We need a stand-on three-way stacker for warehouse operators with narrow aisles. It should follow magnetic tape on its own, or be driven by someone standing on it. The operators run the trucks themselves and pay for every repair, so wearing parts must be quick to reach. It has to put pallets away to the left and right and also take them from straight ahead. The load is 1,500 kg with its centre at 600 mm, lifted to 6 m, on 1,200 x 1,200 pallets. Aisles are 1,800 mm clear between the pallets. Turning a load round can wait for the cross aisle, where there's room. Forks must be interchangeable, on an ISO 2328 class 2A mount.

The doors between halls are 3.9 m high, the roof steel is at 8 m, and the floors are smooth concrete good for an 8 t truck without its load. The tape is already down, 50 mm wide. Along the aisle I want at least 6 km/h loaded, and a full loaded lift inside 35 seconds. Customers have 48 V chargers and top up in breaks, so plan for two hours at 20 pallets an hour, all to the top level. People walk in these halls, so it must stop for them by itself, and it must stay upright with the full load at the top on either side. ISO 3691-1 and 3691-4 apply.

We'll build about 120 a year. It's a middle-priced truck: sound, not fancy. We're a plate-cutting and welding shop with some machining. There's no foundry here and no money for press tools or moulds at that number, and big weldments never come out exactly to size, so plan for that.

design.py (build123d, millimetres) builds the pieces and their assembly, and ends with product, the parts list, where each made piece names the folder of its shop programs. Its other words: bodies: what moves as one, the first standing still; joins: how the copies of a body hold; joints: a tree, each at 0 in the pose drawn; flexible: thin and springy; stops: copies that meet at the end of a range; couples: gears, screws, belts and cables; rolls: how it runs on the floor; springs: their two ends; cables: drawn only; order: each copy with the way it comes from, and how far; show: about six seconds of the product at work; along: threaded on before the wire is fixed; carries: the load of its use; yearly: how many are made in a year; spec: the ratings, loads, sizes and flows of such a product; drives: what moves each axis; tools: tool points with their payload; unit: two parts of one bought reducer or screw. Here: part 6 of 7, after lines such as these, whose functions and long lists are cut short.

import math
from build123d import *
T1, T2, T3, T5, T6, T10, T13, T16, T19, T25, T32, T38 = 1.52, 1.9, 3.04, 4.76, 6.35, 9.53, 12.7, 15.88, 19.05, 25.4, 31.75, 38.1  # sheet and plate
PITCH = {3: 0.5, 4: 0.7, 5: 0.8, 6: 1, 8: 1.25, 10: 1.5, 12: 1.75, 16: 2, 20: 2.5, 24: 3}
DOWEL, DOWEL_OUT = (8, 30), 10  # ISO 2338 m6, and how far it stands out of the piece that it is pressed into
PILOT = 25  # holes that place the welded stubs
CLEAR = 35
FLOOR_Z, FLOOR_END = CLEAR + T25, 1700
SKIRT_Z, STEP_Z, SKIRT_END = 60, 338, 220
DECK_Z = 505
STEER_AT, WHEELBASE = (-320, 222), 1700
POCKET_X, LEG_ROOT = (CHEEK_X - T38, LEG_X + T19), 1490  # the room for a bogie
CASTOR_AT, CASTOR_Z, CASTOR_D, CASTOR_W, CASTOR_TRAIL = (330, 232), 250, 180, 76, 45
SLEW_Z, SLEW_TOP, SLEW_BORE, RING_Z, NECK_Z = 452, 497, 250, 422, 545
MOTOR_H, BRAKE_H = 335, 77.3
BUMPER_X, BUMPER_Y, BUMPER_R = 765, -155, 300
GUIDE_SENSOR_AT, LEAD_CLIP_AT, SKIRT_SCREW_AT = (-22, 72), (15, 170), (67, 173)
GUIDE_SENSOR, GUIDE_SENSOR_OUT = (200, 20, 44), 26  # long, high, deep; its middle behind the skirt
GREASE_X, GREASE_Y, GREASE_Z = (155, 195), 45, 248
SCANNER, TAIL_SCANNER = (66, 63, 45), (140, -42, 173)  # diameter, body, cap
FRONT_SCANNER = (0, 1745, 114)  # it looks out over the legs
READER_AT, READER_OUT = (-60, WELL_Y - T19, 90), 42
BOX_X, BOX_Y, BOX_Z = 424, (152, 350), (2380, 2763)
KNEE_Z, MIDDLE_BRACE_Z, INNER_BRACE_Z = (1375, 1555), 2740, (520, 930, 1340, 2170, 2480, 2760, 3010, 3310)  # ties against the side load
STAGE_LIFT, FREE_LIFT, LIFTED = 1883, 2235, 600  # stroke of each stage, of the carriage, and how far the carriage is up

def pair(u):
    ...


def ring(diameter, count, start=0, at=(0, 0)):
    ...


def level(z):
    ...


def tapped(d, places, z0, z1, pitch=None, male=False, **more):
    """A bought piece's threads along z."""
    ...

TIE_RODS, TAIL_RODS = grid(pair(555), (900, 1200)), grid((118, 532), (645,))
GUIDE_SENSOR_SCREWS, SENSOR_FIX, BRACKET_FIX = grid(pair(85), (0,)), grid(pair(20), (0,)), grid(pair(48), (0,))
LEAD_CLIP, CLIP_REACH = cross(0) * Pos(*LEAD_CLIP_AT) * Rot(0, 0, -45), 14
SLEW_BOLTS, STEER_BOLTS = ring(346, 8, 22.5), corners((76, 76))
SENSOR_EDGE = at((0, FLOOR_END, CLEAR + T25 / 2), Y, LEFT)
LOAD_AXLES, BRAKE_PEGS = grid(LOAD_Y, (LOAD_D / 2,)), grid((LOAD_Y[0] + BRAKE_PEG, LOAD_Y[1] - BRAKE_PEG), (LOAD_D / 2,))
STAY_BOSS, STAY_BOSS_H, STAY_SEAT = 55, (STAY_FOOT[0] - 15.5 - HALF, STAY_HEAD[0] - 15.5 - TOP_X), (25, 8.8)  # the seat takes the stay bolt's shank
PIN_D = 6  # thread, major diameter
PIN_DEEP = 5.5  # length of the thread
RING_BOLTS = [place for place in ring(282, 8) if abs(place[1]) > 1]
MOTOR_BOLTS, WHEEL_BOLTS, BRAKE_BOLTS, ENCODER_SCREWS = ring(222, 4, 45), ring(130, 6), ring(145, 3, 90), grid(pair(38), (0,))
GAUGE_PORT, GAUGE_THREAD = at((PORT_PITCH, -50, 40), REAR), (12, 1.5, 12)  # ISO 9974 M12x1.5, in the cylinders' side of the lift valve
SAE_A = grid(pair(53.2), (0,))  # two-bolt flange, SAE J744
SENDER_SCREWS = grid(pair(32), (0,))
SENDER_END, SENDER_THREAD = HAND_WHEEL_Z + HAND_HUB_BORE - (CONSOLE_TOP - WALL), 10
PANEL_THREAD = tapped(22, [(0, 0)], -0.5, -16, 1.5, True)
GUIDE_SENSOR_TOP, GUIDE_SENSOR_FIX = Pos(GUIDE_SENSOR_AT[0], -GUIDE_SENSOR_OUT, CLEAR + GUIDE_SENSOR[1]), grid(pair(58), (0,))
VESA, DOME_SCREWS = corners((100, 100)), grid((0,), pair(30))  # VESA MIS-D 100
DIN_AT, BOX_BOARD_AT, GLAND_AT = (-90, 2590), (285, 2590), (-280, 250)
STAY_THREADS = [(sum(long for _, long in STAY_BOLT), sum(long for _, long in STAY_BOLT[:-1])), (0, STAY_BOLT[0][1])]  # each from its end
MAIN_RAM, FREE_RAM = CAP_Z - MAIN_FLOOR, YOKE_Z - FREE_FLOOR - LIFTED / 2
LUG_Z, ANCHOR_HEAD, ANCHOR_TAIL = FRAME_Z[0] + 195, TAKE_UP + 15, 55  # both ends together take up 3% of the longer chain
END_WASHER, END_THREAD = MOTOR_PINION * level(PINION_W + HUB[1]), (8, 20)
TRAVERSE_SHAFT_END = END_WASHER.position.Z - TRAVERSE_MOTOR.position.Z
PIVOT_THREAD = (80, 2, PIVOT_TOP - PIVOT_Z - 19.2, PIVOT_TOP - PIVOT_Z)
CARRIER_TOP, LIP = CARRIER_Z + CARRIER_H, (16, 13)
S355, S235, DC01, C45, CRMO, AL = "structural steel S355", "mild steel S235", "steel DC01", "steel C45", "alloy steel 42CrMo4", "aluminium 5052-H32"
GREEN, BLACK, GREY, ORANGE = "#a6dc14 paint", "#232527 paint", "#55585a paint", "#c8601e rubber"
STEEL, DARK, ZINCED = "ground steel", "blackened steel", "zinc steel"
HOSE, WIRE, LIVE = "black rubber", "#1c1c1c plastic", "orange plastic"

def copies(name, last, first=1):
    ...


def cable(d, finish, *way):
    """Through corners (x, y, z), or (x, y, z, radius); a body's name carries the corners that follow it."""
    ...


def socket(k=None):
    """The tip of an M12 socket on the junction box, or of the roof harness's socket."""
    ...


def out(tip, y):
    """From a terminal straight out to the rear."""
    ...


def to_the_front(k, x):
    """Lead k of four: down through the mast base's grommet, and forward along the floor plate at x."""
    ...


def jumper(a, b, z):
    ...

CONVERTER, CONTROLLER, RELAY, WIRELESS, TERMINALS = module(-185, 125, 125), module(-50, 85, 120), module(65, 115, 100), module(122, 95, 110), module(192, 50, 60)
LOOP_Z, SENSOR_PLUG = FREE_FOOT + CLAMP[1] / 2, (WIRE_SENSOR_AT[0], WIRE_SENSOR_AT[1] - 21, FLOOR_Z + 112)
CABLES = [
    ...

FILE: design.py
    jumper(TERMINALS, RELAY, 2490),
    jumper(CONTROLLER, RELAY, 2500),
    jumper(CONTROLLER, WIRELESS, 2450),
    cable(5, WIRE, TERMINALS, (*TERMINALS[:2], 2515), (185, BOX_Y[1] - 30, 2515), (185, BOX_Y[1] - 30, BOX_BOARD_AT[1] + 21), (BOX_BOARD_AT[0] - 58, BOX_Y[1] - 30, BOX_BOARD_AT[1] + 21)),
    cable(5, WIRE, RELAY, (*RELAY[:2], 2470), (365, BOX_Y[1] - 30, 2470), (365, BOX_Y[1] - 30, BOX_BOARD_AT[1]), (BOX_BOARD_AT[0] + 58, BOX_Y[1] - 30, BOX_BOARD_AT[1])),
    # floor
    cable(6, WIRE, *out(socket(20), 90), (15, 90, 600), (15, 90, 400), (-25, 90, 250), *[tuple((LEAD_CLIP * Pos(u, 0, 6)).position) for u in (-88, 21)], (62, TAIL_SCANNER[1], TAIL_SCANNER[2] - 18), (TAIL_SCANNER[0] - 47, TAIL_SCANNER[1], TAIL_SCANNER[2] - 18)),
    cable(5, WIRE, *out(socket(10), 108), (5, 108, 330), (READER_AT[0], READER_AT[1] - READER_OUT, 330), (READER_AT[0], READER_AT[1] - READER_OUT, READER_AT[2] + 16)),
    # grease for the slewing bearing and the castor
    cable(6, HOSE, (GREASE_X[0], GREASE_Y + 14, GREASE_Z), (GREASE_X[0], 85, GREASE_Z), (45, 70, GREASE_Z), (45, 55, SLEW_TOP - 12), (-150, 55, SLEW_TOP - 12), (*ring(372, 1, -45, STEER_AT)[0], SLEW_TOP - 12)),
    cable(6, HOSE, (GREASE_X[1], GREASE_Y + 14, GREASE_Z), (GREASE_X[1], CASTOR_AT[1], CASTOR_Z - 7), (CASTOR_AT[0] - 88, CASTOR_AT[1], CASTOR_Z - 7)),

    cable(5, WIRE, *out(socket(11), 100), (5, 100, 400), (-35, 90, 232), (-50, -22, 228), (25, -22, 150), (98, -22, 95), *[(x, -22, CLEAR + GUIDE_SENSOR[1] / 2) for x in (98, GUIDE_SENSOR_AT[0] + GUIDE_SENSOR[0] / 2)]),
    cable(5, WIRE, *out(socket(12), 80), (0, 80, 400), (0, 80, 42), (115, 20, 42), (115, BUMPER_Y + 40, 42)),
    *[cable(4, WIRE, (way * (BUMPER_X - 15), 232, 42), (way * (BUMPER_X - 15), 540, 42), (way * (BUMPER_X - 15), 540, 90)) for way in pair(1)],
    cable(4, WIRE, *out(socket(18), 102), (22, 102, 600), (22, 102, 290), (130, 385, 290), (130, 385, STEP_Z + 11), (130, 365, STEP_Z + 11)),
    cable(6, WIRE, *to_the_front(0, 130), (SENSOR_PLUG[0], 1580, 197), (*SENSOR_PLUG[:2], 197), SENSOR_PLUG),
    cable(6, WIRE, *to_the_front(1, -90), (-90, FRONT_SCANNER[1], FRONT_SCANNER[2] + 18), (FRONT_SCANNER[0] - 47, FRONT_SCANNER[1], FRONT_SCANNER[2] + 18)),
    *[cable(5, WIRE, *to_the_front(k, way * 380), (way * (POCKET_X[0] - 52), FLOOR_END, z), (way * (POCKET_X[0] - 52), y, z), (way * (POCKET_X[0] + 4.5), y, z)) for k, way in ((2, -1), (3, 1)) for y, z in BRAKE_PEGS],
    cable(5, WIRE, (SENSOR_PLUG[0] + 10, *SENSOR_PLUG[1:]), (SENSOR_PLUG[0] + 10, SENSOR_PLUG[1], 197), (270, SENSOR_PLUG[1], 197), (270, FLOOR_END + 22, SENSOR_EDGE.position.Z), (GUIDE_SENSOR[0] / 2, FLOOR_END + 22, SENSOR_EDGE.position.Z)),
]

WELDS = {
    "Leg beam-1": ["Floor plate-1", "Left side-1"], "Leg beam-2": ["Floor plate-1", "Right side-1"], "Leg packer-1": ["Floor plate-1", "Leg beam-1"],
    "Leg packer-2": ["Floor plate-1", "Leg beam-2"], "Leg arm-1": ["Floor plate-1", "Leg packer-1"], "Grease plate-1": ["Platform-1", "Castor plate-1"],
    "Leg arm-2": ["Floor plate-1", "Leg packer-2"], "Heel block-1": ["Left side-1", "Wheel cheek-1"], "Heel block-2": ["Right side-1", "Wheel cheek-2"],
    "Toe block-1": ["Leg arm-1", "Wheel cheek-1"], "Toe block-2": ["Leg arm-2", "Wheel cheek-2"], "Leg top-1": ["Left side-1", "Wheel cheek-1", "Heel block-1"],
    "Leg top-2": ["Right side-1", "Wheel cheek-2", "Heel block-2"], "Leg skin-1": ["Leg top-1"], "Leg skin-2": ["Leg top-2"],
    "Well wall-1": ["Floor plate-1", "Left side-1", "Right side-1", *copies("Leg beam", 2)],
    "Bulkhead-1": ["Floor plate-1", "Left side-1", "Right side-1", *copies("Leg beam", 2)], "Drive deck-1": ["Left side-1", "Well wall-1", "Bulkhead-1"],
    "Skirt-1": ["Left side-1", "Right side-1"], "Platform-1": ["Right side-1", "Well wall-1", "Skirt-1"], "Castor plate-1": ["Well wall-1", "Skirt-1"],
    "Bay wall-1": ["Right side-1", "Drive deck-1", "Platform-1"], "Corner post-1": ["Right side-1", "Skirt-1"], "Cover lug-1": ["Left side-1"], "Cover lug-2": ["Left side-1"],
    "Cover lug-3": ["Bay wall-1"], "Cover lug-4": ["Bay wall-1"], "Cover lug-5": ["Bay wall-1"], "Cover lug-6": ["Right side-1"], "Cover lug-7": ["Left side-1"],
    "Cover lug-8": ["Left side-1"], "Cover lug-9": ["Right side-1"], "Cover lug-10": ["Right side-1"], "Sender arm-1": ["Bay wall-1"], "Fan plate-1": ["Drive deck-1"],
    "Stay foot boss-1": ["Left side-1"], "Stay foot boss-2": ["Right side-1"], "Tank wall-1": ["Tank base-1"], "Tank wall-2": ["Tank base-1", "Tank wall-1"],
    "Tank lid-1": [*copies("Tank wall", 2)], "Guard rim-1": [*copies("Guard post", 2)], "Guard bar-1": [*copies("Guard post", 2)], "Slat-1": ["Guard rim-1", "Guard bar-1"],
    "Slat-2": ["Guard rim-1", "Guard bar-1"], "Slat-3": ["Guard rim-1", "Guard bar-1"], "Slat-4": ["Guard rim-1", "Guard bar-1"], "Slat-5": ["Guard rim-1", "Guard bar-1"],
    "Slat-6": ["Guard rim-1", "Guard bar-1"], "Slat-7": ["Guard rim-1", "Guard bar-1"], "Slat-8": ["Guard rim-1", "Guard bar-1"], "Slat-9": ["Guard rim-1", "Guard bar-1"],
    "Cabinet bearer-1": ["Slat-2"], "Cabinet bearer-2": ["Slat-8"], "Display pole-1": ["Slat-1"], "Display arm-1": ["Display pole-1"], "Display plate-1": ["Display arm-1"],
    "Dome plate-1": [*copies("Slat", 9, 8)], "Cabinet end-1": ["Cabinet-1"], "Cabinet end-2": ["Cabinet-1"],
    "Mast foot-1": ["Outer rail-1", "Rail stile-3"], "Mast foot-2": ["Outer rail-2", "Rail stile-4"],
    "Mast base-1": [*copies("Mast foot", 2)], "Low tie-1": [*copies("Mast foot", 2)], "Knee beam-1": ["Beam strut-1", "Beam strut-4"],
    "Top beam-1": ["Beam strut-3", "Beam strut-6"], "Waist beam-1": ["Beam strut-2", "Beam strut-5"], "Top cheek-1": ["Top beam-1"], "Top cheek-2": ["Top beam-1"],
    "Waist cheek-1": ["Waist beam-1"], "Waist cheek-2": ["Waist beam-1"], "Cheek block-1": ["Outer rail-1", "Waist cheek-1"], "Cheek block-2": ["Outer rail-1", "Top cheek-1"],
    "Cheek block-3": ["Outer rail-1", "Top cheek-1"], "Cheek block-4": ["Outer rail-2", "Waist cheek-2"], "Cheek block-5": ["Outer rail-2", "Top cheek-2"],
    "Cheek block-6": ["Outer rail-2", "Top cheek-2"], "Foot column-1": ["Low tie-1", "Knee beam-1"], "Foot column-2": ["Low tie-1", "Knee beam-1"],
    "Lower column-1": ["Knee beam-1", "Waist beam-1"], "Lower column-2": ["Knee beam-1", "Waist beam-1"], "Upper column-1": ["Top beam-1", "Waist beam-1"],
    "Upper column-2": ["Top beam-1", "Waist beam-1"], "Centre post-1": ["Mast base-1", "Low tie-1", "Knee beam-1", "Top beam-1", "Waist beam-1"],
    "Mast brace-1": [*copies("Lower column", 2), "Centre post-1"], "Cylinder guide-1": ["Waist beam-1"], "Cylinder guide-2": ["Waist beam-1"],
    "Stay head boss-1": ["Top cheek-1"], "Stay head boss-2": ["Top cheek-2"], "Stay sleeve-1": ["Left-hand plug-1", "Stay plug-1"], "Stay sleeve-2": ["Left-hand plug-2", "Stay plug-4"],
    "Stay tube-1": [*copies("Stay plug", 3, 2)], "Stay tube-2": [*copies("Stay plug", 6, 5)], "Barrel lug-1": ["Upper column-1"], "Barrel lug-2": ["Upper column-2"],
    "Rail stile-3": ["Outer rail-1", *copies("Beam strut", 3)], "Rail stile-4": ["Outer rail-2", *copies("Beam strut", 6, 4)],
    "Stile doubler-1": ["Rail stile-1", "Middle foot tie-1", "Middle waist tie-1"], "Stile doubler-2": ["Rail stile-2", "Middle foot tie-1", "Middle waist tie-1"],
    "Rail stile-1": ["Middle rail-1", "Middle foot tie-1", *copies("Middle waist tie", 2), "Middle top tie-1"],
    "Rail stile-2": ["Middle rail-2", "Middle foot tie-1", *copies("Middle waist tie", 2), "Middle top tie-1"], "Mast cap-1": ["Middle top tie-1"],
    "Sheave hanger-1": ["Middle top tie-1", "Mast cap-1"], "Sheave hanger-2": ["Middle top tie-1", "Mast cap-1"], "Inner tie-1": [*copies("Inner rail", 2)],
    **{brace: copies("Inner rail", 2) for brace in copies("Inner brace", len(INNER_BRACE_Z))}, "Inner base-1": [*copies("Inner rail", 2)], "Cylinder fork-1": ["Inner tie-1"],
    "Cylinder fork-2": ["Inner tie-1"], "Yoke cheek-1": ["Yoke base-1"], "Yoke cheek-2": ["Yoke base-2"], "Roller stub-1": ["Middle rail-1"],
    "Roller stub-2": ["Middle rail-1"], "Roller stub-3": ["Middle rail-2"], "Roller stub-4": ["Middle rail-2"], "Roller stub-5": ["Inner rail-1"],
    "Roller stub-6": ["Inner rail-1"], "Roller stub-7": ["Inner rail-2"], "Roller stub-8": ["Inner rail-2"], "Sheave stub-1": ["Sheave hanger-1"],
    "Sheave stub-2": ["Sheave hanger-2"], "Sheave stub-3": ["Yoke cheek-1"], "Sheave stub-4": ["Yoke cheek-2"], "Sheave stub-5": ["Sheave hanger-1"],
    "Sheave stub-6": ["Yoke cheek-1"], "Carriage cheek-1": [*copies("Roller stub", 12, 9)], "Carriage cheek-2": [*copies("Roller stub", 16, 13)],
    "Chain keeper-1": ["Sheave hanger-1"], "Chain keeper-2": ["Sheave hanger-2"], "Chain keeper-3": ["Yoke cheek-1"], "Chain keeper-4": ["Yoke cheek-2"],
    "Hose keeper-1": ["Sheave hanger-1"], "Hose keeper-2": ["Yoke cheek-1"], "Chain tray-1": ["Carriage plate-1"], "Chain driver-1": ["Saddle-1"], "Lamp plate-1": ["Guard rim-1"],
    "Carriage plate-1": [*copies("Carriage cheek", 2)], "Wire lug-1": ["Carriage plate-1"], "Chain lug-1": ["Carriage cheek-1", "Carriage plate-1"],
    "Chain lug-2": ["Carriage cheek-2", "Carriage plate-1"], "Frame beam-1": [*copies("Carriage cheek", 2), "Carriage plate-1"],
    "Frame beam-2": [*copies("Carriage cheek", 2), "Carriage plate-1"], "Track-1": ["Frame beam-1"], "Track-2": ["Frame beam-2", *copies("Carriage cheek", 2)], "Arm floor-1": ["Shaft plate-1"],
    "Arm top-1": ["Shaft plate-2"], "Roller lug-1": ["Shaft plate-2"], "Roller lug-2": ["Shaft plate-2"],
    "Arm side-1": [*copies("Shaft plate", 2), "Arm floor-1", "Arm top-1"], "Arm side-2": [*copies("Shaft plate", 2), "Arm floor-1", "Arm top-1"],
    "Saddle-1": [*copies("Arm side", 2)], "Stop lug-1": ["Saddle-1"], "Valve shelf-1": [*copies("Arm side", 2)], "Shelf ledge-1": ["Arm side-1"],
    "Shelf ledge-2": ["Arm side-2"], "Nose rib-1": ["Arm floor-1", *copies("Arm side", 2)],
    "Housing web-1": [*copies("Arm side", 2), "Nose rib-1"], "Carrier lug-1": ["Carrier hub-1"], "Carrier lug-2": ["Carrier hub-1"],
    "Carrier upright-1": [*copies("Carrier lug", 2)], "Carrier upright-2": [*copies("Carrier lug", 2)], "Carrier bar-1": [*copies("Carrier upright", 2)],
    "Carrier bar-2": [*copies("Carrier upright", 2)],
    **{f"Side lug-{4 * n + k}": [base] for n, base in enumerate(copies("Middle rail", 2) + copies("Inner rail", 2) + copies("Carriage cheek", 2)) for k in range(1, 5)},
    "Switch lug-1": ["Waist beam-1"], "Switch lug-2": ["Waist beam-1"], "Switch lug-3": ["Carriage plate-1"], "Switch lug-4": ["Carriage plate-1"],
}

product = {
    "name": "Autonomous stand-on three-way stacker, 1,500 kg to 6 m",
    "yearly": 120,
    "pieces": {
        "Floor plate": {"folder": "floor_plate", "material": S355, "finish": GREEN, "threads": tapped(20, TIE_RODS + TAIL_RODS, T25, 0)},
        "Left side": {"folder": "left_side", "material": S355, "finish": GREEN},
        "Pump hatch": {"folder": "pump_hatch", "material": DC01, "finish": GREEN},
        "Hatch screw": {"bought": "ISO7380 M6x16"},
        "Right side": {"folder": "right_side", "material": S355, "finish": GREEN},
        "Leg beam": {"folder": "leg_beam", "material": S355, "finish": GREEN},
        "Leg packer": {"folder": "leg_packer", "material": S355, "finish": GREEN},
        "Leg arm": {"folder": "leg_arm", "material": S355, "finish": GREEN},
        "Wheel cheek": {"folder": "wheel_cheek", "material": S355, "finish": GREEN},
        "Heel block": {"folder": "heel_block", "material": S355, "finish": GREEN},
        "Toe block": {"folder": "toe_block", "material": S355, "finish": GREEN},
        "Leg top": {"folder": "leg_top", "material": S355, "finish": GREEN},
        "Leg skin": {"folder": "leg_skin", "material": S235, "finish": GREEN},
        "Well wall": {"folder": "well_wall", "material": S355, "finish": GREEN},
        "Bulkhead": {"folder": "bulkhead", "material": S355, "finish": GREEN},
        "Lead grommet": {"bought": "rubber grommet strip for plate 12.7, cut to 320", "material": "rubber", "finish": "black rubber", "grams": 28, "flexible": True},
        "Hose grommet": {"bought": "rubber grommet strip for plate 12.7, cut to 530", "material": "rubber", "finish": "black rubber", "grams": 46, "flexible": True},
        "Drive deck": {"folder": "drive_deck", "material": S355, "finish": GREEN},
        "Deck dowel": {"bought": "ISO2338 8x30"},
        "Diamond pin": {"bought": "hardened and ground diamond dowel pin, shank 8 p6 x 20, head 7.8 x 10", "material": "bearing steel 100Cr6", "finish": STEEL, "grams": 10},
        "Deck grommet": {"bought": "push-in rubber grommet, bore 54, hole 60, plate 32", "material": "rubber", "finish": "black rubber", "grams": 28, "flexible": True},
        "Skirt": {"folder": "skirt", "material": S235, "finish": GREEN},
        "Platform": {"folder": "platform", "material": S235, "finish": GREEN},
        "Castor plate": {"folder": "castor_plate", "material": S355, "finish": GREEN},
        "Grease plate": {"folder": "grease_plate", "material": S235, "finish": GREEN},
        "Grease nipple": {"bought": "bulkhead grease nipple M10 with a union for a 6 mm line", "finish": ZINCED, "material": "steel", "grams": 30, "threads": tapped(10, [(0, 0)], 0, -14, male=True)},
        "Bay wall": {"folder": "bay_wall", "material": S235, "finish": GREEN},
        "Corner post": {"folder": "corner_post", "material": S235, "finish": GREEN},
        "Cover lug": {"folder": "cover_lug", "material": S235, "finish": GREEN},
        "Sender arm": {"folder": "sender_arm", "material": S235, "finish": GREEN},
        "Fan plate": {"folder": "fan_plate", "material": S235, "finish": BLACK},
        "Stay foot boss": {"folder": "stay_foot_boss", "material": S355, "finish": GREEN, "threads": tapped(20, [(0, 0)], STAY_BOSS_H[0] - STAY_SEAT[1], 0)},
        "Ballast slab": {"folder": "ballast_slab", "material": S235, "finish": GREY},
        "Tail slab": {"folder": "tail_slab", "material": S235, "finish": GREY},
        "Battery stop": {"folder": "battery_stop", "material": S235, "finish": GREY},
        "Hold-down": {"folder": "hold_down", "material": S235, "finish": GREY},
        "Hold-down bolt": {"bought": "ISO4017 M10x50"},
        "Tie rod": {"bought": "ROD M20x135"},
        "Tail rod": {"bought": "ROD M20x360"},
        "Ballast nut": {"bought": "ISO4032 M20"},
        "Load tyre": {"bought": "polyurethane load wheel 145 x 145, bore 25, two sealed roller bearings, 2300 kg rolling, 3450 kg standing, with spring-applied multi-disc brake 30 N m, 24 V 1 A", "material": "polyurethane", "finish": ORANGE, "grams": 1200},
        "Load hub": {"bought": "polyurethane load wheel 145 x 145, bore 25, two sealed roller bearings, 2300 kg rolling, 3450 kg standing, with spring-applied multi-disc brake 30 N m, 24 V 1 A", "material": "cast iron", "finish": GREY, "grams": 6800},
        "Load sleeve": {"bought": "polyurethane load wheel 145 x 145, bore 25, two sealed roller bearings, 2300 kg rolling, 3450 kg standing, with spring-applied multi-disc brake 30 N m, 24 V 1 A", "material": "steel", "finish": STEEL, "grams": 3200},
        "Load axle": {"folder": "load_axle", "material": CRMO, "finish": DARK},
        "Bogie rocker": {"folder": "bogie_rocker", "material": S355, "finish": BLACK},
        "Axle set screw": {"bought": "ISO4026 M8x10"},
        "Bogie pin": {"folder": "bogie_pin", "material": CRMO, "finish": DARK},
        "Bogie bush": {"bought": "wrapped bush ISO 3547 25 x 28 x 15, steel with bronze and acetal lining and grease pockets, 140 MPa", "material": "mild steel strip with sintered bronze and acetal lining", "finish": ZINCED, "grams": 13},
        "Pin nipple": {"bought": "grease nipple M6, DIN 71412 A, straight", "material": "zinc steel", "finish": ZINCED, "grams": 3.1, "threads": tapped(PIN_D, [(0, 0)], -PIN_DEEP, 0, male=True)},
        "Keeper screw": {"bought": "ISO4762 M6x20"},
        "Bogie stop": {"bought": "ISO4762 M8x30"},
        "Guide roller": {"bought": "polyurethane guide roller 140 x 50, bore 16, ball-bearing, 500 kg", "material": "polyurethane on iron", "finish": "#3a3a3a rubber", "grams": 2400},
        "Guide sleeve": {"bought": "polyurethane guide roller 140 x 50, bore 16, ball-bearing, 500 kg", "material": "steel", "finish": STEEL, "grams": 300},
        "Guide bolt": {"bought": "ISO4017 M16x70"},
        "Castor shim": {"folder": "castor_shim", "material": DC01, "finish": ZINCED},
        "Castor top": {"bought": "spring-loaded heavy swivel castor, polyurethane wheel 180 x 76, 1500 kg, die spring 50 x 25, free length 89, 288 N/mm", "material": "steel", "finish": ZINCED, "grams": 4500},
        "Castor fork": {"bought": "spring-loaded heavy swivel castor, polyurethane wheel 180 x 76, 1500 kg, die spring 50 x 25, free length 89, 288 N/mm", "material": "steel", "finish": ZINCED, "grams": 10500},
        "Castor link": {"bought": "spring-loaded heavy swivel castor, polyurethane wheel 180 x 76, 1500 kg, die spring 50 x 25, free length 89, 288 N/mm", "finish": ZINCED, "material": "steel", "grams": 2600},
        "Castor spring": {"bought": "spring-loaded heavy swivel castor, polyurethane wheel 180 x 76, 1500 kg, die spring 50 x 25, free length 89, 288 N/mm", "finish": "red paint", "material": "spring steel", "grams": 550},
        "Castor wheel": {"bought": "spring-loaded heavy swivel castor, polyurethane wheel 180 x 76, 1500 kg, die spring 50 x 25, free length 89, 288 N/mm", "material": "polyurethane on iron", "finish": ORANGE, "grams": 7500},
        "Castor bolt": {"bought": "ISO4762 M12x35"},
        "Slewing outer ring": {"bought": "sealed four-point slewing bearing 250 x 372 x 53", "material": "42CrMo4", "finish": STEEL, "grams": 9500, "threads": tapped(12, SLEW_BOLTS, DECK_Z, DECK_Z - 30)},
        "Slewing inner ring": {"bought": "sealed four-point slewing bearing 250 x 372 x 53", "material": "42CrMo4", "finish": STEEL, "grams": 11000, "threads": tapped(12, RING_BOLTS, SLEW_Z, SLEW_Z + 30)},
        "Slewing bolt": {"bought": "ISO4762 M12x55"},
        "Steering ring": {"folder": "steering_ring", "material": CRMO, "finish": DARK},
        "Ring bolt": {"bought": "ISO4762 M12x70"},
        "Steering pinion": {"folder": "steering_pinion", "material": CRMO, "finish": DARK},
        "Steering motor": {"bought": "steering gear motor 48 V AC 0.6 kW, planetary gearbox 50:1, 110 N m, 180 N m peak, absolute encoder", "material": "aluminium and steel", "finish": BLACK, "grams": 8500},
        "Steering motor shaft": {"bought": "steering gear motor 48 V AC 0.6 kW, planetary gearbox 50:1, 110 N m, 180 N m peak, absolute encoder", "material": "steel", "finish": STEEL, "grams": 3000},
        "Steering bolt": {"bought": "ISO4762 M8x30"},
        "Steering key": {"bought": "parallel key DIN6885 A 8 x 7 x 45, steel C45", "material": "steel C45", "finish": STEEL, "grams": 19},
        "Steering set screw": {"bought": "ISO4026 M8x10"},
        "Pinion guard": {"folder": "pinion_guard", "material": "ASA", "finish": "dark grey plastic"},
        "Guard spacer": {"bought": "steel spacer sleeve 10 x 6.4 x 114", "material": "steel", "finish": ZINCED, "grams": 41},
        "Guard washer": {"bought": "large washer ISO 7093 M6, 6.4 x 18 x 1.6", "material": "steel", "finish": ZINCED, "grams": 2.8},
        "Pinion guard screw": {"bought": "ISO4762 M6x130"},
        "Gearbox case": {"bought": "upright helical and bevel wheel gearbox 22:1, 1700 N m, taper roller bearings, lip seal", "material": "cast iron", "finish": BLACK, "grams": 48000, "threads": tapped(10, MOTOR_BOLTS, NECK_Z, NECK_Z - 28)},
        "Gearbox input": {"bought": "upright helical and bevel wheel gearbox 22:1, 1700 N m, taper roller bearings, lip seal", "material": "steel", "finish": STEEL, "grams": 3000},
        "Gearbox lay shaft": {"bought": "upright helical and bevel wheel gearbox 22:1, 1700 N m, taper roller bearings, lip seal", "material": "steel", "finish": STEEL, "grams": 4000},
        "Gearbox output": {"bought": "upright helical and bevel wheel gearbox 22:1, 1700 N m, taper roller bearings, lip seal", "material": "steel", "finish": STEEL, "grams": 9500, "threads": tapped(16, WHEEL_BOLTS, -38, -62)},
        "Drive tyre": {"bought": "polyurethane drive wheel 382 x 142, six bolts, 3500 kg", "material": "polyurethane", "finish": ORANGE, "grams": 6500},
        "Drive rim": {"bought": "polyurethane drive wheel 382 x 142, six bolts, 3500 kg", "material": "cast iron", "finish": GREY, "grams": 22000},
        "Wheel bolt": {"bought": "ISO4017 M16x40"},
        "Drive stator": {"bought": "traction motor 48 V AC 6.5 kW, 27 N m, 80 N m peak, 2450 rpm, temperature sensor", "material": "aluminium, iron and copper", "finish": BLACK, "grams": 38000, "threads": tapped(8, BRAKE_BOLTS, MOTOR_H, MOTOR_H - 24)},
        "Drive rotor": {"bought": "traction motor 48 V AC 6.5 kW, 27 N m, 80 N m peak, 2450 rpm, temperature sensor", "material": "steel and aluminium", "finish": STEEL, "grams": 17000},
        "Motor bolt": {"bought": "ISO4762 M10x35"},
        "Brake body": {"bought": "spring-applied brake 60 N m, 24 V, bore 30, 165 x 77.3, flange", "material": "mild steel S235", "finish": ZINCED, "grams": 6960, "threads": tapped(4, ENCODER_SCREWS, BRAKE_H, BRAKE_H - 12)},
        "Brake disc": {"bought": "spring-applied brake 60 N m, 24 V, bore 30, 165 x 77.3, flange", "material": "steel hub, aluminium disc with linings", "finish": DARK, "grams": 578},
        "Brake bolt": {"bought": "ISO4762 M8x90"},
        "Drive encoder": {"bought": "magnetic incremental safety encoder 58 mm, 1024 lines, two channels, 24 V", "material": "aluminium", "finish": "aluminium", "grams": 220},
        "Drive encoder screw": {"bought": "ISO4762 M4x12"},
        "Pump motor": {"bought": "pump motor 48 V AC 15 kW, 2800 rpm, SAE A flange and spline, speed sensor", "material": "aluminium, iron and copper", "finish": BLACK, "grams": 72000, "threads": tapped(10, SAE_A, 0, 24)},
        "Gear pump": {"bought": "gear pump 19 cm3, 210 bar, SAE A flange and spline", "material": "aluminium", "finish": "aluminium", "grams": 4500},
        "Flange bolt": {"bought": "ISO4762 M10x30"},
        "Pump bolt": {"bought": "ISO4762 M12x40"},
        "Lift valve": {"bought": "lift valve block, 24 V solenoids: proportional lowering, load holding, head supply, lift relief 140 bar, pump relief 145 bar, gauge port", "material": "aluminium", "finish": "aluminium", "grams": 7000, "threads": [{"male": False, "d": GAUGE_THREAD[0], "pitch": GAUGE_THREAD[1], "from": list(GAUGE_PORT.position), "to": list((GAUGE_PORT * level(-GAUGE_THREAD[2] - 4)).position)}]},
        "Pressure sensor": {"bought": "safety pressure sensor 0 to 250 bar, two cells, M12x1.5 with seal, 24 V CANopen Safety, M12 plug", "material": "stainless steel", "finish": STEEL, "grams": 110, "threads": tapped(GAUGE_THREAD[0], [(0, 0)], 0, -GAUGE_THREAD[2], GAUGE_THREAD[1], True)},
        "Valve bolt": {"bought": "ISO4762 M10x35"},
        "Tank base": {"folder": "tank_base", "material": S235, "finish": BLACK},
        "Tank wall": {"folder": "tank_wall", "material": S235, "finish": BLACK},
        "Tank lid": {"folder": "tank_lid", "material": S235, "finish": BLACK},
        "Return filter": {"bought": "tank-top return filter 10 micron, 60 l/min, with filler, breather and gasket", "material": "aluminium", "finish": "white paint", "grams": 1500},
        "Suction strainer": {"bought": "suction pipe with strainer, G1, with flange and gasket", "material": "steel", "finish": ZINCED, "grams": 1400},
        "Filter screw": {"bought": "ISO4762 M8x20"},
        "Power panel": {"folder": "power_panel", "material": AL, "finish": "aluminium"},
        "Panel bolt": {"bought": "ISO4017 M6x20"},
        "Inverter": {"bought": "AC motor inverter 48 V 450 A, CAN, with brake, contactor and valve outputs", "material": "aluminium and plastic", "finish": "black plastic", "grams": 4300},
        "Steering controller": {"bought": "AC steering controller 48 V 45 A, CAN", "material": "aluminium and plastic", "finish": "black plastic", "grams": 1300},
        "Contactor": {"bought": "main contactor 48 V 500 A continuous, coil 24 V with suppressor, mirror contact", "material": "plastic and copper", "finish": "grey plastic", "grams": 950},
        "Steering contactor": {"bought": "contactor 48 V 80 A, coil 24 V with suppressor, mirror contact", "finish": "black plastic", "material": "plastic and copper", "grams": 400},
        "Fuse block": {"bought": "covered fuse block 80 V with slow fuses 355 A, 250 A, 50 A and 15 A", "material": "plastic and copper", "finish": "grey plastic", "grams": 450},
        "Junction box": {"bought": "fused junction box 24 V 16 A with CAN and stop circuits, 32 keyed M12 sockets and a 42-pole socket of 10 A a pole", "material": "plastic", "finish": "grey plastic", "grams": 900},
        "Unit screw": {"bought": "ISO4762 M6x16"},
        "Fan": {"bought": "axial fan 120 x 120 x 38, 24 V 7 W, 185 m3/h", "material": "PBT", "finish": "black plastic", "grams": 260},
        "Fan guard": {"bought": "wire finger guard 120, holes 105 apart", "material": "steel", "finish": "chrome", "grams": 45},
        "Fan screw": {"bought": "ISO4762 M4x45"},
        "Battery": {"bought": "lithium iron phosphate traction battery 48 V 300 Ah, 600 A, in a steel tray, with protection, thermistors, isolator and 160 A charging socket", "material": "steel and cells", "finish": GREY, "grams": 700000},
        "Battery hood": {"folder": "battery_hood", "material": DC01, "finish": GREEN},
        "Hood screw": {"bought": "ISO7380 M6x16"},
        "Door": {"folder": "door", "material": DC01, "finish": GREEN},
        "Hinge pin": {"bought": "weld-on lift-off flag hinge 16 x 100, 90 kg a pair", "material": "mild steel S235", "finish": GREEN, "grams": 230},
        "Hinge socket": {"bought": "weld-on lift-off flag hinge 16 x 100, 90 kg a pair", "material": "mild steel S235", "finish": GREEN, "grams": 200},
        "Latch case": {"bought": "flush snap-in slam latch 62 x 104 with sprung bolt", "material": "PA6-GF30", "finish": "black plastic", "grams": 180},
        "Latch bolt": {"bought": "flush snap-in slam latch 62 x 104 with sprung bolt", "material": "zinc", "finish": "black plastic", "grams": 120},
        "Console": {"folder": "console", "material": "ABS", "finish": "black plastic"},
        "Dash": {"folder": "dash", "material": "ABS", "finish": "#2a2a2c plastic"},
        "Console spacer": {"bought": "aluminium spacer 14 x 6.4 x 58", "material": "aluminium", "finish": "aluminium", "grams": 19},
        "Console washer": {"bought": "ISO7089 M6"},
        "Console screw": {"bought": "ISO7380 M6x70"},
        "Top cover": {"folder": "top_cover", "material": DC01, "finish": BLACK},
        "Cover grommet": {"bought": "push-in rubber grommet, bore 32, hole 40, sheet 3", "material": "rubber", "finish": "black rubber", "grams": 9, "flexible": True},
        "Top screw": {"bought": "ISO7380 M6x12"},
        "Pod": {"folder": "pod", "material": "ABS", "finish": "#48494b plastic"},
        "Gauge": {"bought": "display for battery charge and hours, 22 mm central fixing, 24 V CAN", "material": "plastic and glass", "finish": "black plastic", "grams": 160, "threads": PANEL_THREAD},
        "Steering sender": {"bought": "steering input sensor with friction brake, two channels, 24 V", "material": "aluminium", "finish": BLACK, "grams": 400, "threads": tapped(5, SENDER_SCREWS, 0, -12)},
        "Sender shaft": {"bought": "steering input sensor with friction brake, two channels, 24 V", "material": "steel", "finish": STEEL, "grams": 120, "threads": tapped(5, [(0, 0)], SENDER_END, SENDER_END - SENDER_THREAD)},
        "Sender screw": {"bought": "ISO7380 M5x12"},
        "Hand wheel": {"bought": "steering wheel 236 with knob, serrated hub 12", "material": "polyurethane on steel", "finish": "black plastic", "grams": 700},
        "Hand wheel screw": {"bought": "ISO4762 M5x12", "finish": "blackened steel"},
        "Lever": {"bought": "control lever 22 mm, Hall sensor, spring centred, 24 V", "material": "plastic", "finish": "black plastic", "grams": 90, "threads": PANEL_THREAD},
        "Antenna": {"bought": "stub antenna with receiver for a hand pendant, 22 mm, 24 V CAN", "material": "plastic", "finish": "#4a4c4a plastic", "grams": 60, "threads": PANEL_THREAD},
        "Key switch": {"bought": "panel key switch 22 mm, 3 positions: off, hand, automatic, two channels", "material": "zinc", "finish": "chrome", "grams": 70, "threads": PANEL_THREAD},
        "Stop button": {"bought": "emergency stop button 22 mm, 60 mm head, twist release, 2 NC", "material": "PA6", "finish": "red plastic", "grams": 70, "threads": PANEL_THREAD},
        "Travel lever": {"bought": "travel control lever 22 mm with tee handle, forward and reverse, two Hall channels, spring centred, 24 V", "material": "zinc", "finish": "chrome", "grams": 220, "threads": PANEL_THREAD},
        "Horn button": {"bought": "panel push button 22 mm, momentary, raised, 1 NO, 24 V", "material": "zinc", "finish": "black plastic", "grams": 45, "threads": PANEL_THREAD},
        "Brake button": {"bought": "panel push button 22 mm, momentary, raised, 2 NC, 24 V", "material": "zinc", "finish": "chrome", "grams": 50, "threads": PANEL_THREAD},
        "Panel nut": {"bought": "hex lock nut M22x1.5, 27 across flats, 5 high", "material": "PA6", "finish": "grey plastic", "grams": 3, "threads": tapped(22, [(0, 0)], 0, 5, 1.5)},
        "Side pad": {"folder": "side_pad", "material": "foam", "finish": "#262626 rubber"},
        "Floor mat": {"folder": "floor_mat", "material": "rubber NBR", "finish": "#3c3f3a rubber"},
        "Presence pedal": {"bought": "flat self-adhesive presence switch 110 x 150, two channels, 24 V", "material": "rubber", "finish": "black rubber", "grams": 200},
        "Bumper carrier": {"folder": "bumper_carrier", "material": S235, "finish": BLACK},
        "Bumper bolt": {"bought": "ISO4017 M8x20"},
        "Bumper edge": {"bought": "pressure-sensitive safety bumper 40 x 50, bent to shape, two channels", "material": "rubber EPDM", "finish": "#1e1e1e rubber", "grams": 3200},
        "Side edge": {"bought": "pressure-sensitive safety edge 38 x 44 x 1185, two channels", "material": "rubber EPDM on aluminium", "finish": "#3a3a3a rubber", "grams": 1500},
        "Edge screw": {"bought": "ISO4762 M6x12"},
        "Guide sensor": {"bought": "magnetic tape guide sensor, 16 points, 200 long, 24 V CAN", "material": "aluminium", "finish": "aluminium", "grams": 300, "threads": [{"male": False, "d": 4, "pitch": PITCH[4], "from": [x, GUIDE_SENSOR[1] / 2, GUIDE_SENSOR[2] / 2], "to": [x, 0, GUIDE_SENSOR[2] / 2]} for x, _ in GUIDE_SENSOR_FIX]},
        "Guide sensor screw": {"bought": "ISO4762 M6x55"},
        "Guide bracket": {"folder": "guide_bracket", "material": DC01, "finish": ZINCED},
        "Guide bracket screw": {"bought": "ISO4762 M4x10"},
        "Reader bracket": {"folder": "reader_bracket", "material": DC01, "finish": BLACK},
        "Bracket screw": {"bought": "ISO4762 M6x12"},
        "Tag reader": {"bought": "RFID floor tag reader 66 mm, 24 V CAN", "material": "PBT", "finish": "#1f9be0 plastic", "grams": 180, "threads": tapped(4, SENSOR_FIX, 0, -12)},
        "Reader screw": {"bought": "ISO4762 M4x10"},
        "Tail bracket": {"folder": "tail_bracket", "material": DC01, "finish": BLACK},
        "Front bracket": {"folder": "front_bracket", "material": DC01, "finish": BLACK},
        "Scanner": {"bought": "safety laser scanner 66 mm, 270 degrees, protective field 5 m, switched fields, two safe outputs, 24 V 5 W", "finish": "black plastic", "material": "aluminium and plastic", "grams": 280, "threads": tapped(4, SENSOR_FIX, 0, 12)},
        "Scanner cap": {"bought": "safety laser scanner 66 mm, 270 degrees, protective field 5 m, switched fields, two safe outputs, 24 V 5 W", "finish": "#1f9be0 plastic", "material": "aluminium and plastic", "grams": 120},
        "Scanner screw": {"bought": "ISO4762 M4x10"},
        "Lead clip": {"bought": "P clip for a 6 mm cable, 12 wide, hole 6.4", "finish": "black plastic", "material": "PA6", "grams": 2},
        "Skirt screw": {"bought": "ISO7380 M6x12"},
        "Guard post": {"folder": "guard_post", "material": S355, "finish": BLACK},
        "Post shim": {"folder": "post_shim", "material": DC01, "finish": ZINCED},
        "Post bolt": {"bought": "ISO4017 M16x45"},
        "Guard rim": {"folder": "guard_rim", "material": S235, "finish": BLACK},
        "Guard bar": {"folder": "guard_bar", "material": S235, "finish": BLACK},
        "Slat": {"folder": "slat", "material": S235, "finish": BLACK},
        "Cabinet bearer": {"folder": "cabinet_bearer", "material": S235, "finish": BLACK},
        "Display pole": {"folder": "display_pole", "material": S235, "finish": BLACK},
        "Display arm": {"folder": "display_arm", "material": S235, "finish": BLACK},
        "Display plate": {"folder": "display_plate", "material": S235, "finish": BLACK},
        "Display": {"bought": "vehicle touch terminal 12 inch, 24 V, VESA 100", "material": "aluminium and glass", "finish": "#45464a paint", "grams": 3400, "threads": tapped(4, VESA, 0, 12)},
        "Display screw": {"bought": "ISO4762 M4x12"},
        "Dome plate": {"folder": "dome_plate", "material": S235, "finish": BLACK},
        "Dome base": {"bought": "dome camera with mirrored cover 176 mm, 24 V", "material": "ABS", "finish": "black plastic", "grams": 450, "threads": tapped(5, DOME_SCREWS, 0, -14)},
        "Dome": {"bought": "dome camera with mirrored cover 176 mm, 24 V", "material": "acrylic", "finish": "chrome", "grams": 200},
        "Dome screw": {"bought": "ISO4762 M5x12"},
        "Lamp plate": {"folder": "lamp_plate", "material": S235, "finish": BLACK},
        "Warning lamp": {"bought": "flashing LED lamp with sounder 45 mm, 22 mm central fixing, 24 V 3 W", "finish": "grey plastic", "material": "plastic", "grams": 70, "threads": PANEL_THREAD},
        "Roof aerial": {"bought": "low wireless LAN aerial 48 mm, 2.4 and 5 GHz, 22 mm central fixing, with coaxial lead", "finish": "black plastic", "material": "plastic", "grams": 70, "threads": PANEL_THREAD},
        "Isolator": {"bought": "rubber buffer mount 40 x 40 M8, two studs 23 mm", "material": "steel and rubber", "finish": "black rubber", "grams": 120, "threads": tapped(8, [(0, 0)], 0, -23, male=True) + tapped(8, [(0, 0)], 40, 63, male=True)},
        "Isolator nut": {"bought": "ISO4032 M8"},
        "Cabinet": {"folder": "cabinet", "material": DC01, "finish": GREEN},
        "Cabinet end": {"folder": "cabinet_end", "material": S235, "finish": GREEN},
        "Cabinet lid": {"folder": "cabinet_lid", "material": DC01, "finish": GREEN},
        "Lid screw": {"bought": "ISO7380 M4x8"},
        "Mounting plate": {"folder": "mounting_plate", "material": S235, "finish": ZINCED},
        "Plate spacer": {"bought": "aluminium spacer 14 x 6.4 x 10", "material": "aluminium", "finish": "aluminium", "grams": 3},
        "Plate screw": {"bought": "ISO7380 M6x20"},
        "Din rail": {"bought": "top-hat rail EN 60715 35 x 7.5 x 520", "material": "steel", "finish": ZINCED, "grams": 170},
        "Rail screw": {"bought": "ISO4762 M5x8"},
        "Converter": {"bought": "DC converter 48 V to 24 V 480 W, with enable input, rail clip", "material": "aluminium", "finish": "aluminium", "grams": 1300},
        "Vehicle controller": {"bought": "vehicle controller 24 V 15 W, two CAN ports and Ethernet, rail clip", "material": "plastic", "finish": "dark grey plastic", "grams": 900},
        "Safety relay": {"bought": "programmable safety relay 24 V, 24 safe inputs with mode selection and speed monitor, CANopen Safety, six safe outputs 6 A, one delayed, rail clip", "material": "plastic", "finish": "yellow plastic", "grams": 500},
        "Wireless client": {"bought": "wireless LAN client 24 V 6 W, aerial socket, rail clip", "material": "plastic", "finish": "grey plastic", "grams": 400},
        "Terminal block": {"bought": "fused terminal block, 12 ways, 24 V 20 A, rail clip", "material": "plastic", "finish": "grey plastic", "grams": 200},
        "Grommet": {"bought": "push-in rubber grommet, bore 32, hole 40, sheet 1.5", "material": "rubber", "finish": "black rubber", "grams": 8, "flexible": True},
        "Io board": {"folder": "io_board", "material": "FR4", "finish": "green plastic"},
        "Board spacer": {"bought": "nylon spacer sleeve 6 x 3.2 x 8", "material": "PA6", "finish": "white plastic", "grams": 0.2},
        "Board screw": {"bought": "ISO4762 M3x16"},
        "Outer rail": {"folder": "mast_rail", "material": S355, "finish": BLACK},
        "Middle rail": {"folder": "stage_rail", "material": S355, "finish": BLACK},
        "Inner rail": {"folder": "inner_rail", "material": S355, "finish": BLACK},
        "Carriage stop": {"folder": "carriage_stop", "material": S355, "finish": BLACK},
        "Carriage stop bolt": {"bought": "ISO4017 M12x45"},
        "Mast foot": {"folder": "mast_foot", "material": S355, "finish": BLACK},
        "Mast shim": {"folder": "mast_shim", "material": DC01, "finish": ZINCED},
        "Mast bolt": {"bought": "ISO4017 M20x45"},
        "Mast base": {"folder": "mast_base", "material": S355, "finish": BLACK},
        "Base grommet": {"bought": "push-in rubber grommet, bore 32, hole 40, plate 25", "material": "rubber", "finish": "black rubber", "grams": 20, "flexible": True},
        "Mast switch": {"bought": "inductive safety sensor 40 x 40 x 66, enabling zone 10 to 15, two safe outputs, 24 V, M12 plug", "material": "zinc and plastic", "finish": "yellow plastic", "grams": 220},
        "Mast switch screw": {"bought": "ISO4762 M5x50"},
        "Low tie": {"folder": "low_tie", "material": S355, "finish": BLACK},
        "Knee beam": {"folder": "knee_beam", "material": S355, "finish": BLACK},
        "Beam strut": {"folder": "beam_strut", "material": S355, "finish": BLACK},
        "Top beam": {"folder": "top_beam", "material": S355, "finish": BLACK},
        "Waist beam": {"folder": "waist_beam", "material": S355, "finish": BLACK},
        "Top cheek": {"folder": "top_cheek", "material": S355, "finish": BLACK},
        "Waist cheek": {"folder": "waist_cheek", "material": S355, "finish": BLACK},
        "Cheek block": {"folder": "cheek_block", "material": S355, "finish": BLACK},
        "Foot column": {"folder": "foot_column", "material": S355, "finish": BLACK},
        "Lower column": {"folder": "lower_column", "material": S355, "finish": BLACK},
        "Upper column": {"folder": "upper_column", "material": S355, "finish": BLACK},
        "Centre post": {"folder": "centre_post", "material": S355, "finish": BLACK},
        "Mast brace": {"folder": "mast_brace", "material": S355, "finish": BLACK},
        "Cylinder guide": {"folder": "cylinder_guide", "material": S355, "finish": BLACK},
        "Barrel lug": {"folder": "barrel_lug", "material": S355, "finish": BLACK},
        "Stay head boss": {"folder": "stay_head_boss", "material": S355, "finish": BLACK, "threads": tapped(20, [(0, 0)], STAY_BOSS_H[1] - STAY_SEAT[1], 0)},
        "Stay eye": {"bought": "rod end ISO 12240-4 K 25, male M24x2, bore 25, 68 kN", "finish": DARK, "material": "steel", "grams": 600, "threads": tapped(24, [(0, 0)], 37, 94, 2, True)},
        "Left-hand eye": {"bought": "rod end ISO 12240-4 K 25, male M24x2 left-hand, bore 25, 68 kN", "finish": DARK, "material": "steel", "grams": 600, "threads": tapped(24, [(0, 0)], 37, 94, 2, True, left=True)},
        "Eye nut": {"bought": "thin hex nut ISO 8675 M24x2", "finish": DARK, "material": "steel", "grams": 60, "threads": tapped(24, [(0, 0)], 0, 12, 2)},
        "Left-hand nut": {"bought": "thin hex nut ISO 8675 M24x2 left-hand", "finish": DARK, "material": "steel", "grams": 60, "threads": tapped(24, [(0, 0)], 0, 12, 2, left=True)},
        "Stay bolt": {"folder": "stay_bolt", "material": CRMO, "finish": DARK, "threads": [thread for ends in STAY_THREADS for thread in tapped(20, [(0, 0)], *ends, male=True)]},
        "Stay nut": {"bought": "ISO4032 M20", "finish": DARK},
        "Stay plug": {"folder": "stay_plug", "material": S355, "finish": BLACK},
        "Left-hand plug": {"folder": "left_hand_plug", "material": S355, "finish": BLACK},
        "Stay sleeve": {"folder": "stay_sleeve", "material": S355, "finish": BLACK},
        "Stay tube": {"folder": "stay_tube", "material": S355, "finish": BLACK},
        "Stay adjuster": {"bought": "threaded rod DIN 976 M24x2 x 130, class 8.8", "finish": DARK, "material": "steel", "grams": 420, "threads": tapped(24, [(0, 0)], 0, -130, 2, True)},
        "Adjuster nut": {"bought": "thin hex nut ISO 8675 M24x2", "finish": DARK, "material": "steel", "grams": 60, "threads": tapped(24, [(0, 0)], 0, 12, 2)},
        "Middle foot tie": {"folder": "middle_foot_tie", "material": S355, "finish": BLACK},
        "Middle waist tie": {"folder": "middle_waist_tie", "material": S355, "finish": BLACK},
        "Middle top tie": {"folder": "middle_top_tie", "material": S355, "finish": BLACK},
        "Rail stile": {"folder": "rail_stile", "material": S355, "finish": BLACK},
        "Stile doubler": {"folder": "stile_doubler", "material": S355, "finish": BLACK},

        "Mast cap": {"folder": "mast_cap", "material": S355, "finish": BLACK},
        "Sheave hanger": {"folder": "sheave_hanger", "material": S355, "finish": BLACK},
        "Inner tie": {"folder": "inner_tie", "material": S355, "finish": BLACK},
        "Inner brace": {"folder": "inner_brace", "material": S355, "finish": BLACK},
        "Inner base": {"folder": "inner_base", "material": S355, "finish": BLACK},
        "Anchor arm": {"folder": "anchor_arm", "material": S355, "finish": BLACK},
        "Anchor bolt": {"bought": "ISO4017 M16x55 10.9"},
        "Cylinder fork": {"folder": "cylinder_fork", "material": S355, "finish": BLACK},
        "Main barrel": {"bought": "hydraulic lift cylinder 63/50 x 1883, single acting, cushioned, hose-burst valve, 210 bar", "material": "steel", "finish": BLACK, "grams": 26000, "threads": tapped(16, [(0, 0)], 0, 36)},
        "Main ram": {"bought": "hydraulic lift cylinder 63/50 x 1883, single acting, cushioned, hose-burst valve, 210 bar", "material": "steel", "finish": "#2c2f33 steel", "grams": 30000, "threads": tapped(16, [(0, 0)], MAIN_RAM, MAIN_RAM - 40)},
        "Free barrel": {"bought": "hydraulic lift cylinder 63/50 x 1118, single acting, cushioned, hose-burst valve, 210 bar", "material": "steel", "finish": BLACK, "grams": 15000, "threads": tapped(16, [(0, 0)], 0, 36)},
        "Free ram": {"bought": "hydraulic lift cylinder 63/50 x 1118, single acting, cushioned, hose-burst valve, 210 bar", "material": "steel", "finish": "chrome", "grams": 15000, "threads": [{"male": False, "d": 8, "pitch": PITCH[8], "from": [0, PILOT / 2, FREE_RAM + T19 / 2], "to": [0, -PILOT / 2, FREE_RAM + T19 / 2]}]},
        "Barrel bolt": {"bought": "ISO4017 M16x50"},
        "Cap bolt": {"bought": "ISO4017 M16x60"},
        "Yoke bolt": {"bought": "ISO4762 M8x45"},
        "Yoke base": {"folder": "yoke_base", "material": S355, "finish": BLACK},
        "Yoke cheek": {"folder": "yoke_cheek", "material": S355, "finish": BLACK},
        "Roller stub": {"bought": "weld-on bolt 60 of a combined mast bearing, with eccentric side roller, static 50 kN", "finish": STEEL, "material": "steel", "grams": 900},
        "Sheave stub": {"folder": "sheave_stub", "material": S355, "finish": BLACK},
        "Mast roller": {"bought": "sealed mast roller bearing 60 x 124.6 x 31, static 150 kN", "finish": STEEL, "material": "bearing steel 100Cr6", "grams": 1500},
        "Roller inner ring": {"bought": "sealed mast roller bearing 60 x 124.6 x 31, static 150 kN", "finish": STEEL, "material": "bearing steel 100Cr6", "grams": 390},
        "Roller circlip": {"bought": "shaft circlip DIN 471 60 x 2, groove 57 x 2.15", "finish": DARK, "material": "spring steel", "grams": 13.3, "flexible": True},
        "Side lug": {"folder": "side_lug", "material": S355, "finish": BLACK},
        "Side roller": {"folder": "side_roller", "material": CRMO, "finish": DARK},
        "Side bush": {"bought": "wrapped composite bush 20 x 23 x 20", "material": "mild steel strip with sintered bronze and PTFE lining", "finish": ZINCED, "grams": 15.2},
        "Side pin": {"bought": "hardened dowel pin 20 m6 x 120, steel, DIN 6325", "material": "bearing steel 100Cr6", "finish": STEEL, "grams": 294},
        "Sheave inner ring": {"bought": "sealed double-row angular contact ball bearing 3210-2RS, 50 x 90 x 30.2, dynamic 51 kN, static 42 kN", "material": "bearing steel 100Cr6", "finish": STEEL, "grams": 280},
        "Sheave outer ring": {"bought": "sealed double-row angular contact ball bearing 3210-2RS, 50 x 90 x 30.2, dynamic 51 kN, static 42 kN", "material": "bearing steel 100Cr6", "finish": STEEL, "grams": 400},
        "Sheave circlip": {"bought": "shaft circlip DIN 471 50 x 2, groove 47 x 2.15", "material": "spring steel", "finish": DARK, "grams": 9.8, "flexible": True},
        "Chain sheave": {"folder": "chain_sheave", "material": CRMO, "finish": DARK},
        "Hose sheave": {"folder": "hose_sheave", "material": S355, "finish": DARK},
        "Free hose sheave": {"folder": "free_hose_sheave", "material": S355, "finish": DARK},
        "Chain keeper": {"folder": "chain_keeper", "material": S235, "finish": BLACK},
        "Hose keeper": {"folder": "hose_keeper", "material": S235, "finish": BLACK},
        "Chain anchor": {"bought": "threaded anchor M16 x 125 with pin for leaf chain LH1244, 98 kN", "material": "42CrMo4", "finish": ZINCED, "grams": 330, "threads": tapped(16, [(0, 0)], ANCHOR_HEAD, -ANCHOR_TAIL, male=True)},
        "Anchor nut": {"bought": "ISO4032 M16"},
        "Anchor lock nut": {"bought": "ISO4032 M16"},
        "Switch lug": {"folder": "switch_lug", "material": S235, "finish": BLACK},
        "Chain switch": {"bought": "enclosed limit switch 46 x 18 x 30 with sprung plunger, 12 N, travel 5, two contacts, 24 V", "material": "zinc", "finish": BLACK, "grams": 85},
        "Switch plunger": {"bought": "enclosed limit switch 46 x 18 x 30 with sprung plunger, 12 N, travel 5, two contacts, 24 V", "material": "stainless steel", "finish": STEEL, "grams": 12},
        "Chain switch screw": {"bought": "ISO4762 M4x25"},
        "Hose clamp": {"bought": "split hose clamp for five lines of 10, 14, 14, 17 and 17 mm, 135 x 20 x 26", "material": "PA6", "finish": "black plastic", "grams": 60},
        "Head clamp": {"bought": "split hose clamp for three lines of 10, 14 and 14 mm, 93 x 20 x 26", "finish": "black plastic", "material": "PA6", "grams": 44},
        "Clamp screw": {"bought": "ISO4762 M6x35"},
        "Height sensor": {"bought": "draw-wire sensor 7.5 m with absolute encoder, 24 V CAN", "material": "aluminium", "finish": "aluminium", "grams": 1600},
        "Height sensor screw": {"bought": "ISO4762 M6x20"},
        "Carriage cheek": {"folder": "carriage_cheek", "material": S355, "finish": BLACK},
        "Carriage plate": {"folder": "carriage_plate", "material": S355, "finish": BLACK},
        "Line grommet": {"bought": "rubber grommet strip for plate 19, cut to 380", "finish": "black rubber", "material": "rubber", "grams": 40, "flexible": True},
        "Chain tray": {"folder": "chain_tray", "material": S235, "finish": BLACK},
        "Head splitter": {"bought": "in-line splitter M12, 8 poles, with two keyed M8 sockets, 24 V", "material": "PA6", "finish": "black plastic", "grams": 45},
        "Splitter screw": {"bought": "ISO4762 M4x30"},
        "Chain driver": {"folder": "chain_driver", "material": S235, "finish": BLACK},
        "Chain end": {"bought": "end piece with strain relief, of an energy chain 66 x 25, R75, 890 long", "finish": "black plastic", "material": "PA6-GF30", "grams": 300},
        "Chain end screw": {"bought": "ISO4762 M5x30"},
        "Wire lug": {"folder": "wire_lug", "material": S235, "finish": BLACK},
        "Chain lug": {"folder": "chain_lug", "material": S355, "finish": BLACK},
        "Frame beam": {"folder": "frame_beam", "material": S355, "finish": BLACK},
        "Track": {"folder": "track", "material": S355, "finish": BLACK},
        "Frame end": {"folder": "frame_end", "material": S355, "finish": BLACK},
        "End bolt": {"bought": "ISO4017 M12x35"},
        "Buffer": {"bought": "rubber buffer 40 x 40 M8, stud 23 mm", "material": "steel and rubber", "finish": "black rubber", "grams": 100, "threads": tapped(8, [(0, 0)], 0, 23, male=True)},
        "Rack": {"folder": "rack", "material": C45, "finish": STEEL},
        "Rack shim": {"folder": "rack_shim", "material": DC01, "finish": "steel"},
        "Rack dowel": {"bought": "hardened dowel pin with internal thread M5, 8 m6 x 30, ISO 8735", "material": "bearing steel 100Cr6", "finish": STEEL, "grams": 10, "threads": tapped(5, [(0, 0)], DOWEL[1], DOWEL[1] - 10)},
        "Rack screw": {"bought": "ISO4017 M12x40"},
        "Shaft plate": {"folder": "shaft_plate", "material": "structural steel S355", "finish": BLACK},
        "Arm floor": {"folder": "arm_floor", "material": S355, "finish": BLACK},
        "Arm top": {"folder": "arm_top", "material": S355, "finish": BLACK},
        "Roller lug": {"folder": "roller_lug", "material": S355, "finish": BLACK},
        "Arm side": {"folder": "arm_side", "material": S355, "finish": BLACK},
        "Saddle": {"folder": "saddle", "material": S355, "finish": BLACK},
        "Stop lug": {"folder": "stop_lug", "material": S355, "finish": BLACK},
        "Valve shelf": {"folder": "valve_shelf", "material": S235, "finish": BLACK},
        "Pivot housing": {"folder": "pivot_housing", "material": S355, "finish": BLACK},
        "Housing bolt": {"bought": "ISO4017 M12x100"},
        "Housing web": {"folder": "housing_web", "material": S355, "finish": BLACK},
        "Nose rib": {"folder": "nose_rib", "material": S355, "finish": BLACK},
        "Shelf ledge": {"folder": "shelf_ledge", "material": S355, "finish": BLACK},
        "Nose cover": {"folder": "nose_cover", "material": DC01, "finish": BLACK},
        "Nose screw": {"bought": "ISO7380 M6x16"},
        "Arm lid": {"folder": "arm_lid", "material": DC01, "finish": BLACK},
        "Lid grommet": {"bought": "push-in oblong rubber grommet, hole 100 x 56, sheet 3", "material": "rubber", "finish": "black rubber", "grams": 18, "flexible": True},
        "Arm lid screw": {"bought": "ISO7380 M6x16"},
        "Track stud": {"bought": "sealed combined radial and axial bearing 107.6 x 31 with plain 40 mm stud, static 95 kN and 23 kN", "finish": STEEL, "material": "steel", "grams": 950},
        "Track roller": {"bought": "sealed combined radial and axial bearing 107.6 x 31 with plain 40 mm stud, static 95 kN and 23 kN", "finish": STEEL, "material": "steel", "grams": 1250},
        "Head stud": {"bought": "stud-type track roller bearing NUKR 72, 72 x 29, M24x1.5 stud, 80 long, static 57 kN", "material": "bearing steel 100Cr6", "finish": STEEL, "grams": 520, "threads": tapped(24, [(0, 0)], -T25, -49.4, 1.5, True)},
        "Head roller": {"bought": "stud-type track roller bearing NUKR 72, 72 x 29, M24x1.5 stud, 80 long, static 57 kN", "material": "bearing steel 100Cr6", "finish": STEEL, "grams": 520},
        "Stud nut": {"bought": "thin hex nut ISO 8675 M24x1.5", "finish": ZINCED, "material": "steel", "grams": 60, "threads": tapped(24, [(0, 0)], 0, 12, 1.5)},
        "Pinion shaft": {"folder": "pinion_shaft", "material": CRMO, "finish": DARK},
        "Cross pin": {"bought": "slotted spring pin ISO 8752 8 x 80", "material": "spring steel", "finish": DARK, "grams": 18},
        "Rack pinion": {"folder": "rack_pinion", "material": CRMO, "finish": DARK},
        "Shaft key": {"bought": "parallel key DIN6885 A 16 x 10 x 100, steel C45", "material": "steel C45", "finish": STEEL, "grams": 120},
        "Shaft set screw": {"bought": "ISO4026 M8x10"},
        "Traverse pinion": {"folder": "traverse_pinion", "material": CRMO, "finish": DARK},
        "Traverse key": {"bought": "parallel key DIN6885 A 10 x 8 x 45, quenched and tempered", "material": "42CrMo4", "finish": STEEL, "grams": 27},
        "Traverse set screw": {"bought": "ISO4026 M8x10"},
        "End washer": {"folder": "end_washer", "material": S235, "finish": ZINCED},
        "End screw": {"bought": "ISO4017 M8x20"},
        "Shaft outer ring": {"bought": "sealed spherical roller bearing BS2-2211-2RS, 55 x 100 x 31, greased for life, static 127 kN", "material": "bearing steel 100Cr6", "finish": STEEL, "grams": 620},
        "Shaft inner ring": {"bought": "sealed spherical roller bearing BS2-2211-2RS, 55 x 100 x 31, greased for life, static 127 kN", "material": "bearing steel 100Cr6", "finish": STEEL, "grams": 380},
        "Shaft washer": {"bought": "shim ring DIN 988 55 x 68 x 1", "material": "spring steel", "finish": STEEL, "grams": 10},
        "Traverse motor": {"bought": "orbital hydraulic motor 200 cm3, 400 N m at 140 bar, shaft 32, spring-applied brake 400 N m, holding valves, absolute encoder", "material": "cast iron", "finish": BLACK, "grams": 9000},
        "Traverse motor shaft": {"bought": "orbital hydraulic motor 200 cm3, 400 N m at 140 bar, shaft 32, spring-applied brake 400 N m, holding valves, absolute encoder", "material": "steel", "finish": STEEL, "grams": 3000, "threads": tapped(END_THREAD[0], [(0, 0)], TRAVERSE_SHAFT_END, TRAVERSE_SHAFT_END + END_THREAD[1])},
        "Traverse bolt": {"bought": "ISO4762 M12x35"},
        "Head valve": {"bought": "two-section proportional valve block, four 24 V 1 A solenoids, 20 l/min", "material": "aluminium", "finish": BLACK, "grams": 5000},
        "Head valve bolt": {"bought": "ISO4762 M10x25"},
        "Module cover": {"folder": "module_cover", "material": "ASA", "finish": "dark grey plastic"},
        "Module screw": {"bought": "ISO4762 M4x55"},
        "Pivot shaft": {"folder": "pivot_shaft", "material": CRMO, "finish": DARK, "threads": tapped(80, [(0, 0)], PIVOT_THREAD[3], PIVOT_THREAD[3] - 17, 2, True)},
        "Pivot cup": {"bought": "taper roller bearing 32022, 110 x 170 x 38", "material": "bearing steel 100Cr6", "finish": STEEL, "grams": 1000},
        "Pivot cone": {"bought": "taper roller bearing 32022, 110 x 170 x 38", "material": "bearing steel 100Cr6", "finish": STEEL, "grams": 2050},
        "Upper cup": {"bought": "taper roller bearing 32018, 90 x 140 x 32", "finish": STEEL, "material": "steel", "grams": 600},
        "Upper cone": {"bought": "taper roller bearing 32018, 90 x 140 x 32", "finish": STEEL, "material": "steel", "grams": 1150},
        "Pivot seal": {"bought": "rotary shaft seal 130 x 170 x 12, type A, nbr", "material": "rubber NBR", "finish": "black rubber", "grams": 150},
        "Seal collar": {"folder": "seal_collar", "material": C45, "finish": DARK},
        "Swing gear": {"folder": "swing_gear", "material": CRMO, "finish": DARK},
        "Hub key": {"bought": "parallel key DIN6885 A 28 x 16 x 70, steel C45", "material": "steel C45", "finish": STEEL, "grams": 225},
        "Gear key": {"bought": "parallel key DIN6885 A 25 x 14 x 56, steel C45", "material": "steel C45", "finish": STEEL, "grams": 140},
        "Lock nut": {"bought": "self-locking shaft nut KM16, M80 x 2", "material": "steel", "finish": STEEL, "grams": 400, "threads": tapped(80, [(0, 0)], 0, 15, 2)},
        "Swing magnet": {"bought": "encoder magnet carrier 20 x 20", "material": "aluminium", "finish": "aluminium", "grams": 17},
        "Swing pinion": {"folder": "swing_pinion", "material": CRMO, "finish": DARK},
        "Swing key": {"bought": "parallel key DIN6885 A 12 x 8 x 70, quenched and tempered", "material": "42CrMo4", "finish": STEEL, "grams": 51},
        "Swing set screw": {"bought": "ISO4026 M8x10"},
        "Motor shelf": {"folder": "motor_shelf", "material": S355, "finish": BLACK},
        "Shelf bolt": {"bought": "ISO4762 M10x35"},
        "Shelf dowel": {"bought": "ISO2338 8x30"},
        "Swing motor": {"bought": "orbital hydraulic motor 400 cm3, 820 N m at 140 bar, shaft 40, spring-applied brake 1200 N m, holding valves", "material": "cast iron", "finish": BLACK, "grams": 22000},
        "Swing motor shaft": {"bought": "orbital hydraulic motor 400 cm3, 820 N m at 140 bar, shaft 40, spring-applied brake 1200 N m, holding valves", "material": "steel", "finish": STEEL, "grams": 5000},
        "Swing bolt": {"bought": "ISO4762 M12x30"},
        "Encoder plate": {"folder": "encoder_plate", "material": S235, "finish": ZINCED},
        "Encoder plate screw": {"bought": "ISO4762 M6x16"},
        "Swing encoder": {"bought": "magnetic absolute safety encoder 58 mm, 14 bit, two channels, 24 V CANopen Safety", "material": "aluminium", "finish": "aluminium", "grams": 220},
        "Swing encoder screw": {"bought": "ISO4762 M4x12"},
        "Carrier hub": {"folder": "carrier_hub", "material": S355, "finish": BLACK},
        "Carrier lug": {"folder": "carrier_lug", "material": S355, "finish": BLACK},
        "Carrier upright": {"folder": "carrier_upright", "material": S355, "finish": BLACK},
        "Carrier bar": {"folder": "carrier_bar", "material": S355, "finish": BLACK},
        "Fork stop": {"bought": "ISO4762 M12x20"},
        "Fork": {"bought": "forged fork ISO 2328 class 2A, 45 x 125 x 1070, 1250 kg, with sensor pocket and a deep-drilled 6 mm cable bore from the heel", "material": "quenched and tempered steel", "finish": BLACK, "grams": 56000, "threads": tapped(20, [(0, -LIP[0] / 2)], CARRIER_TOP - LIFTED + 25, CARRIER_TOP - LIFTED, 1.5)},
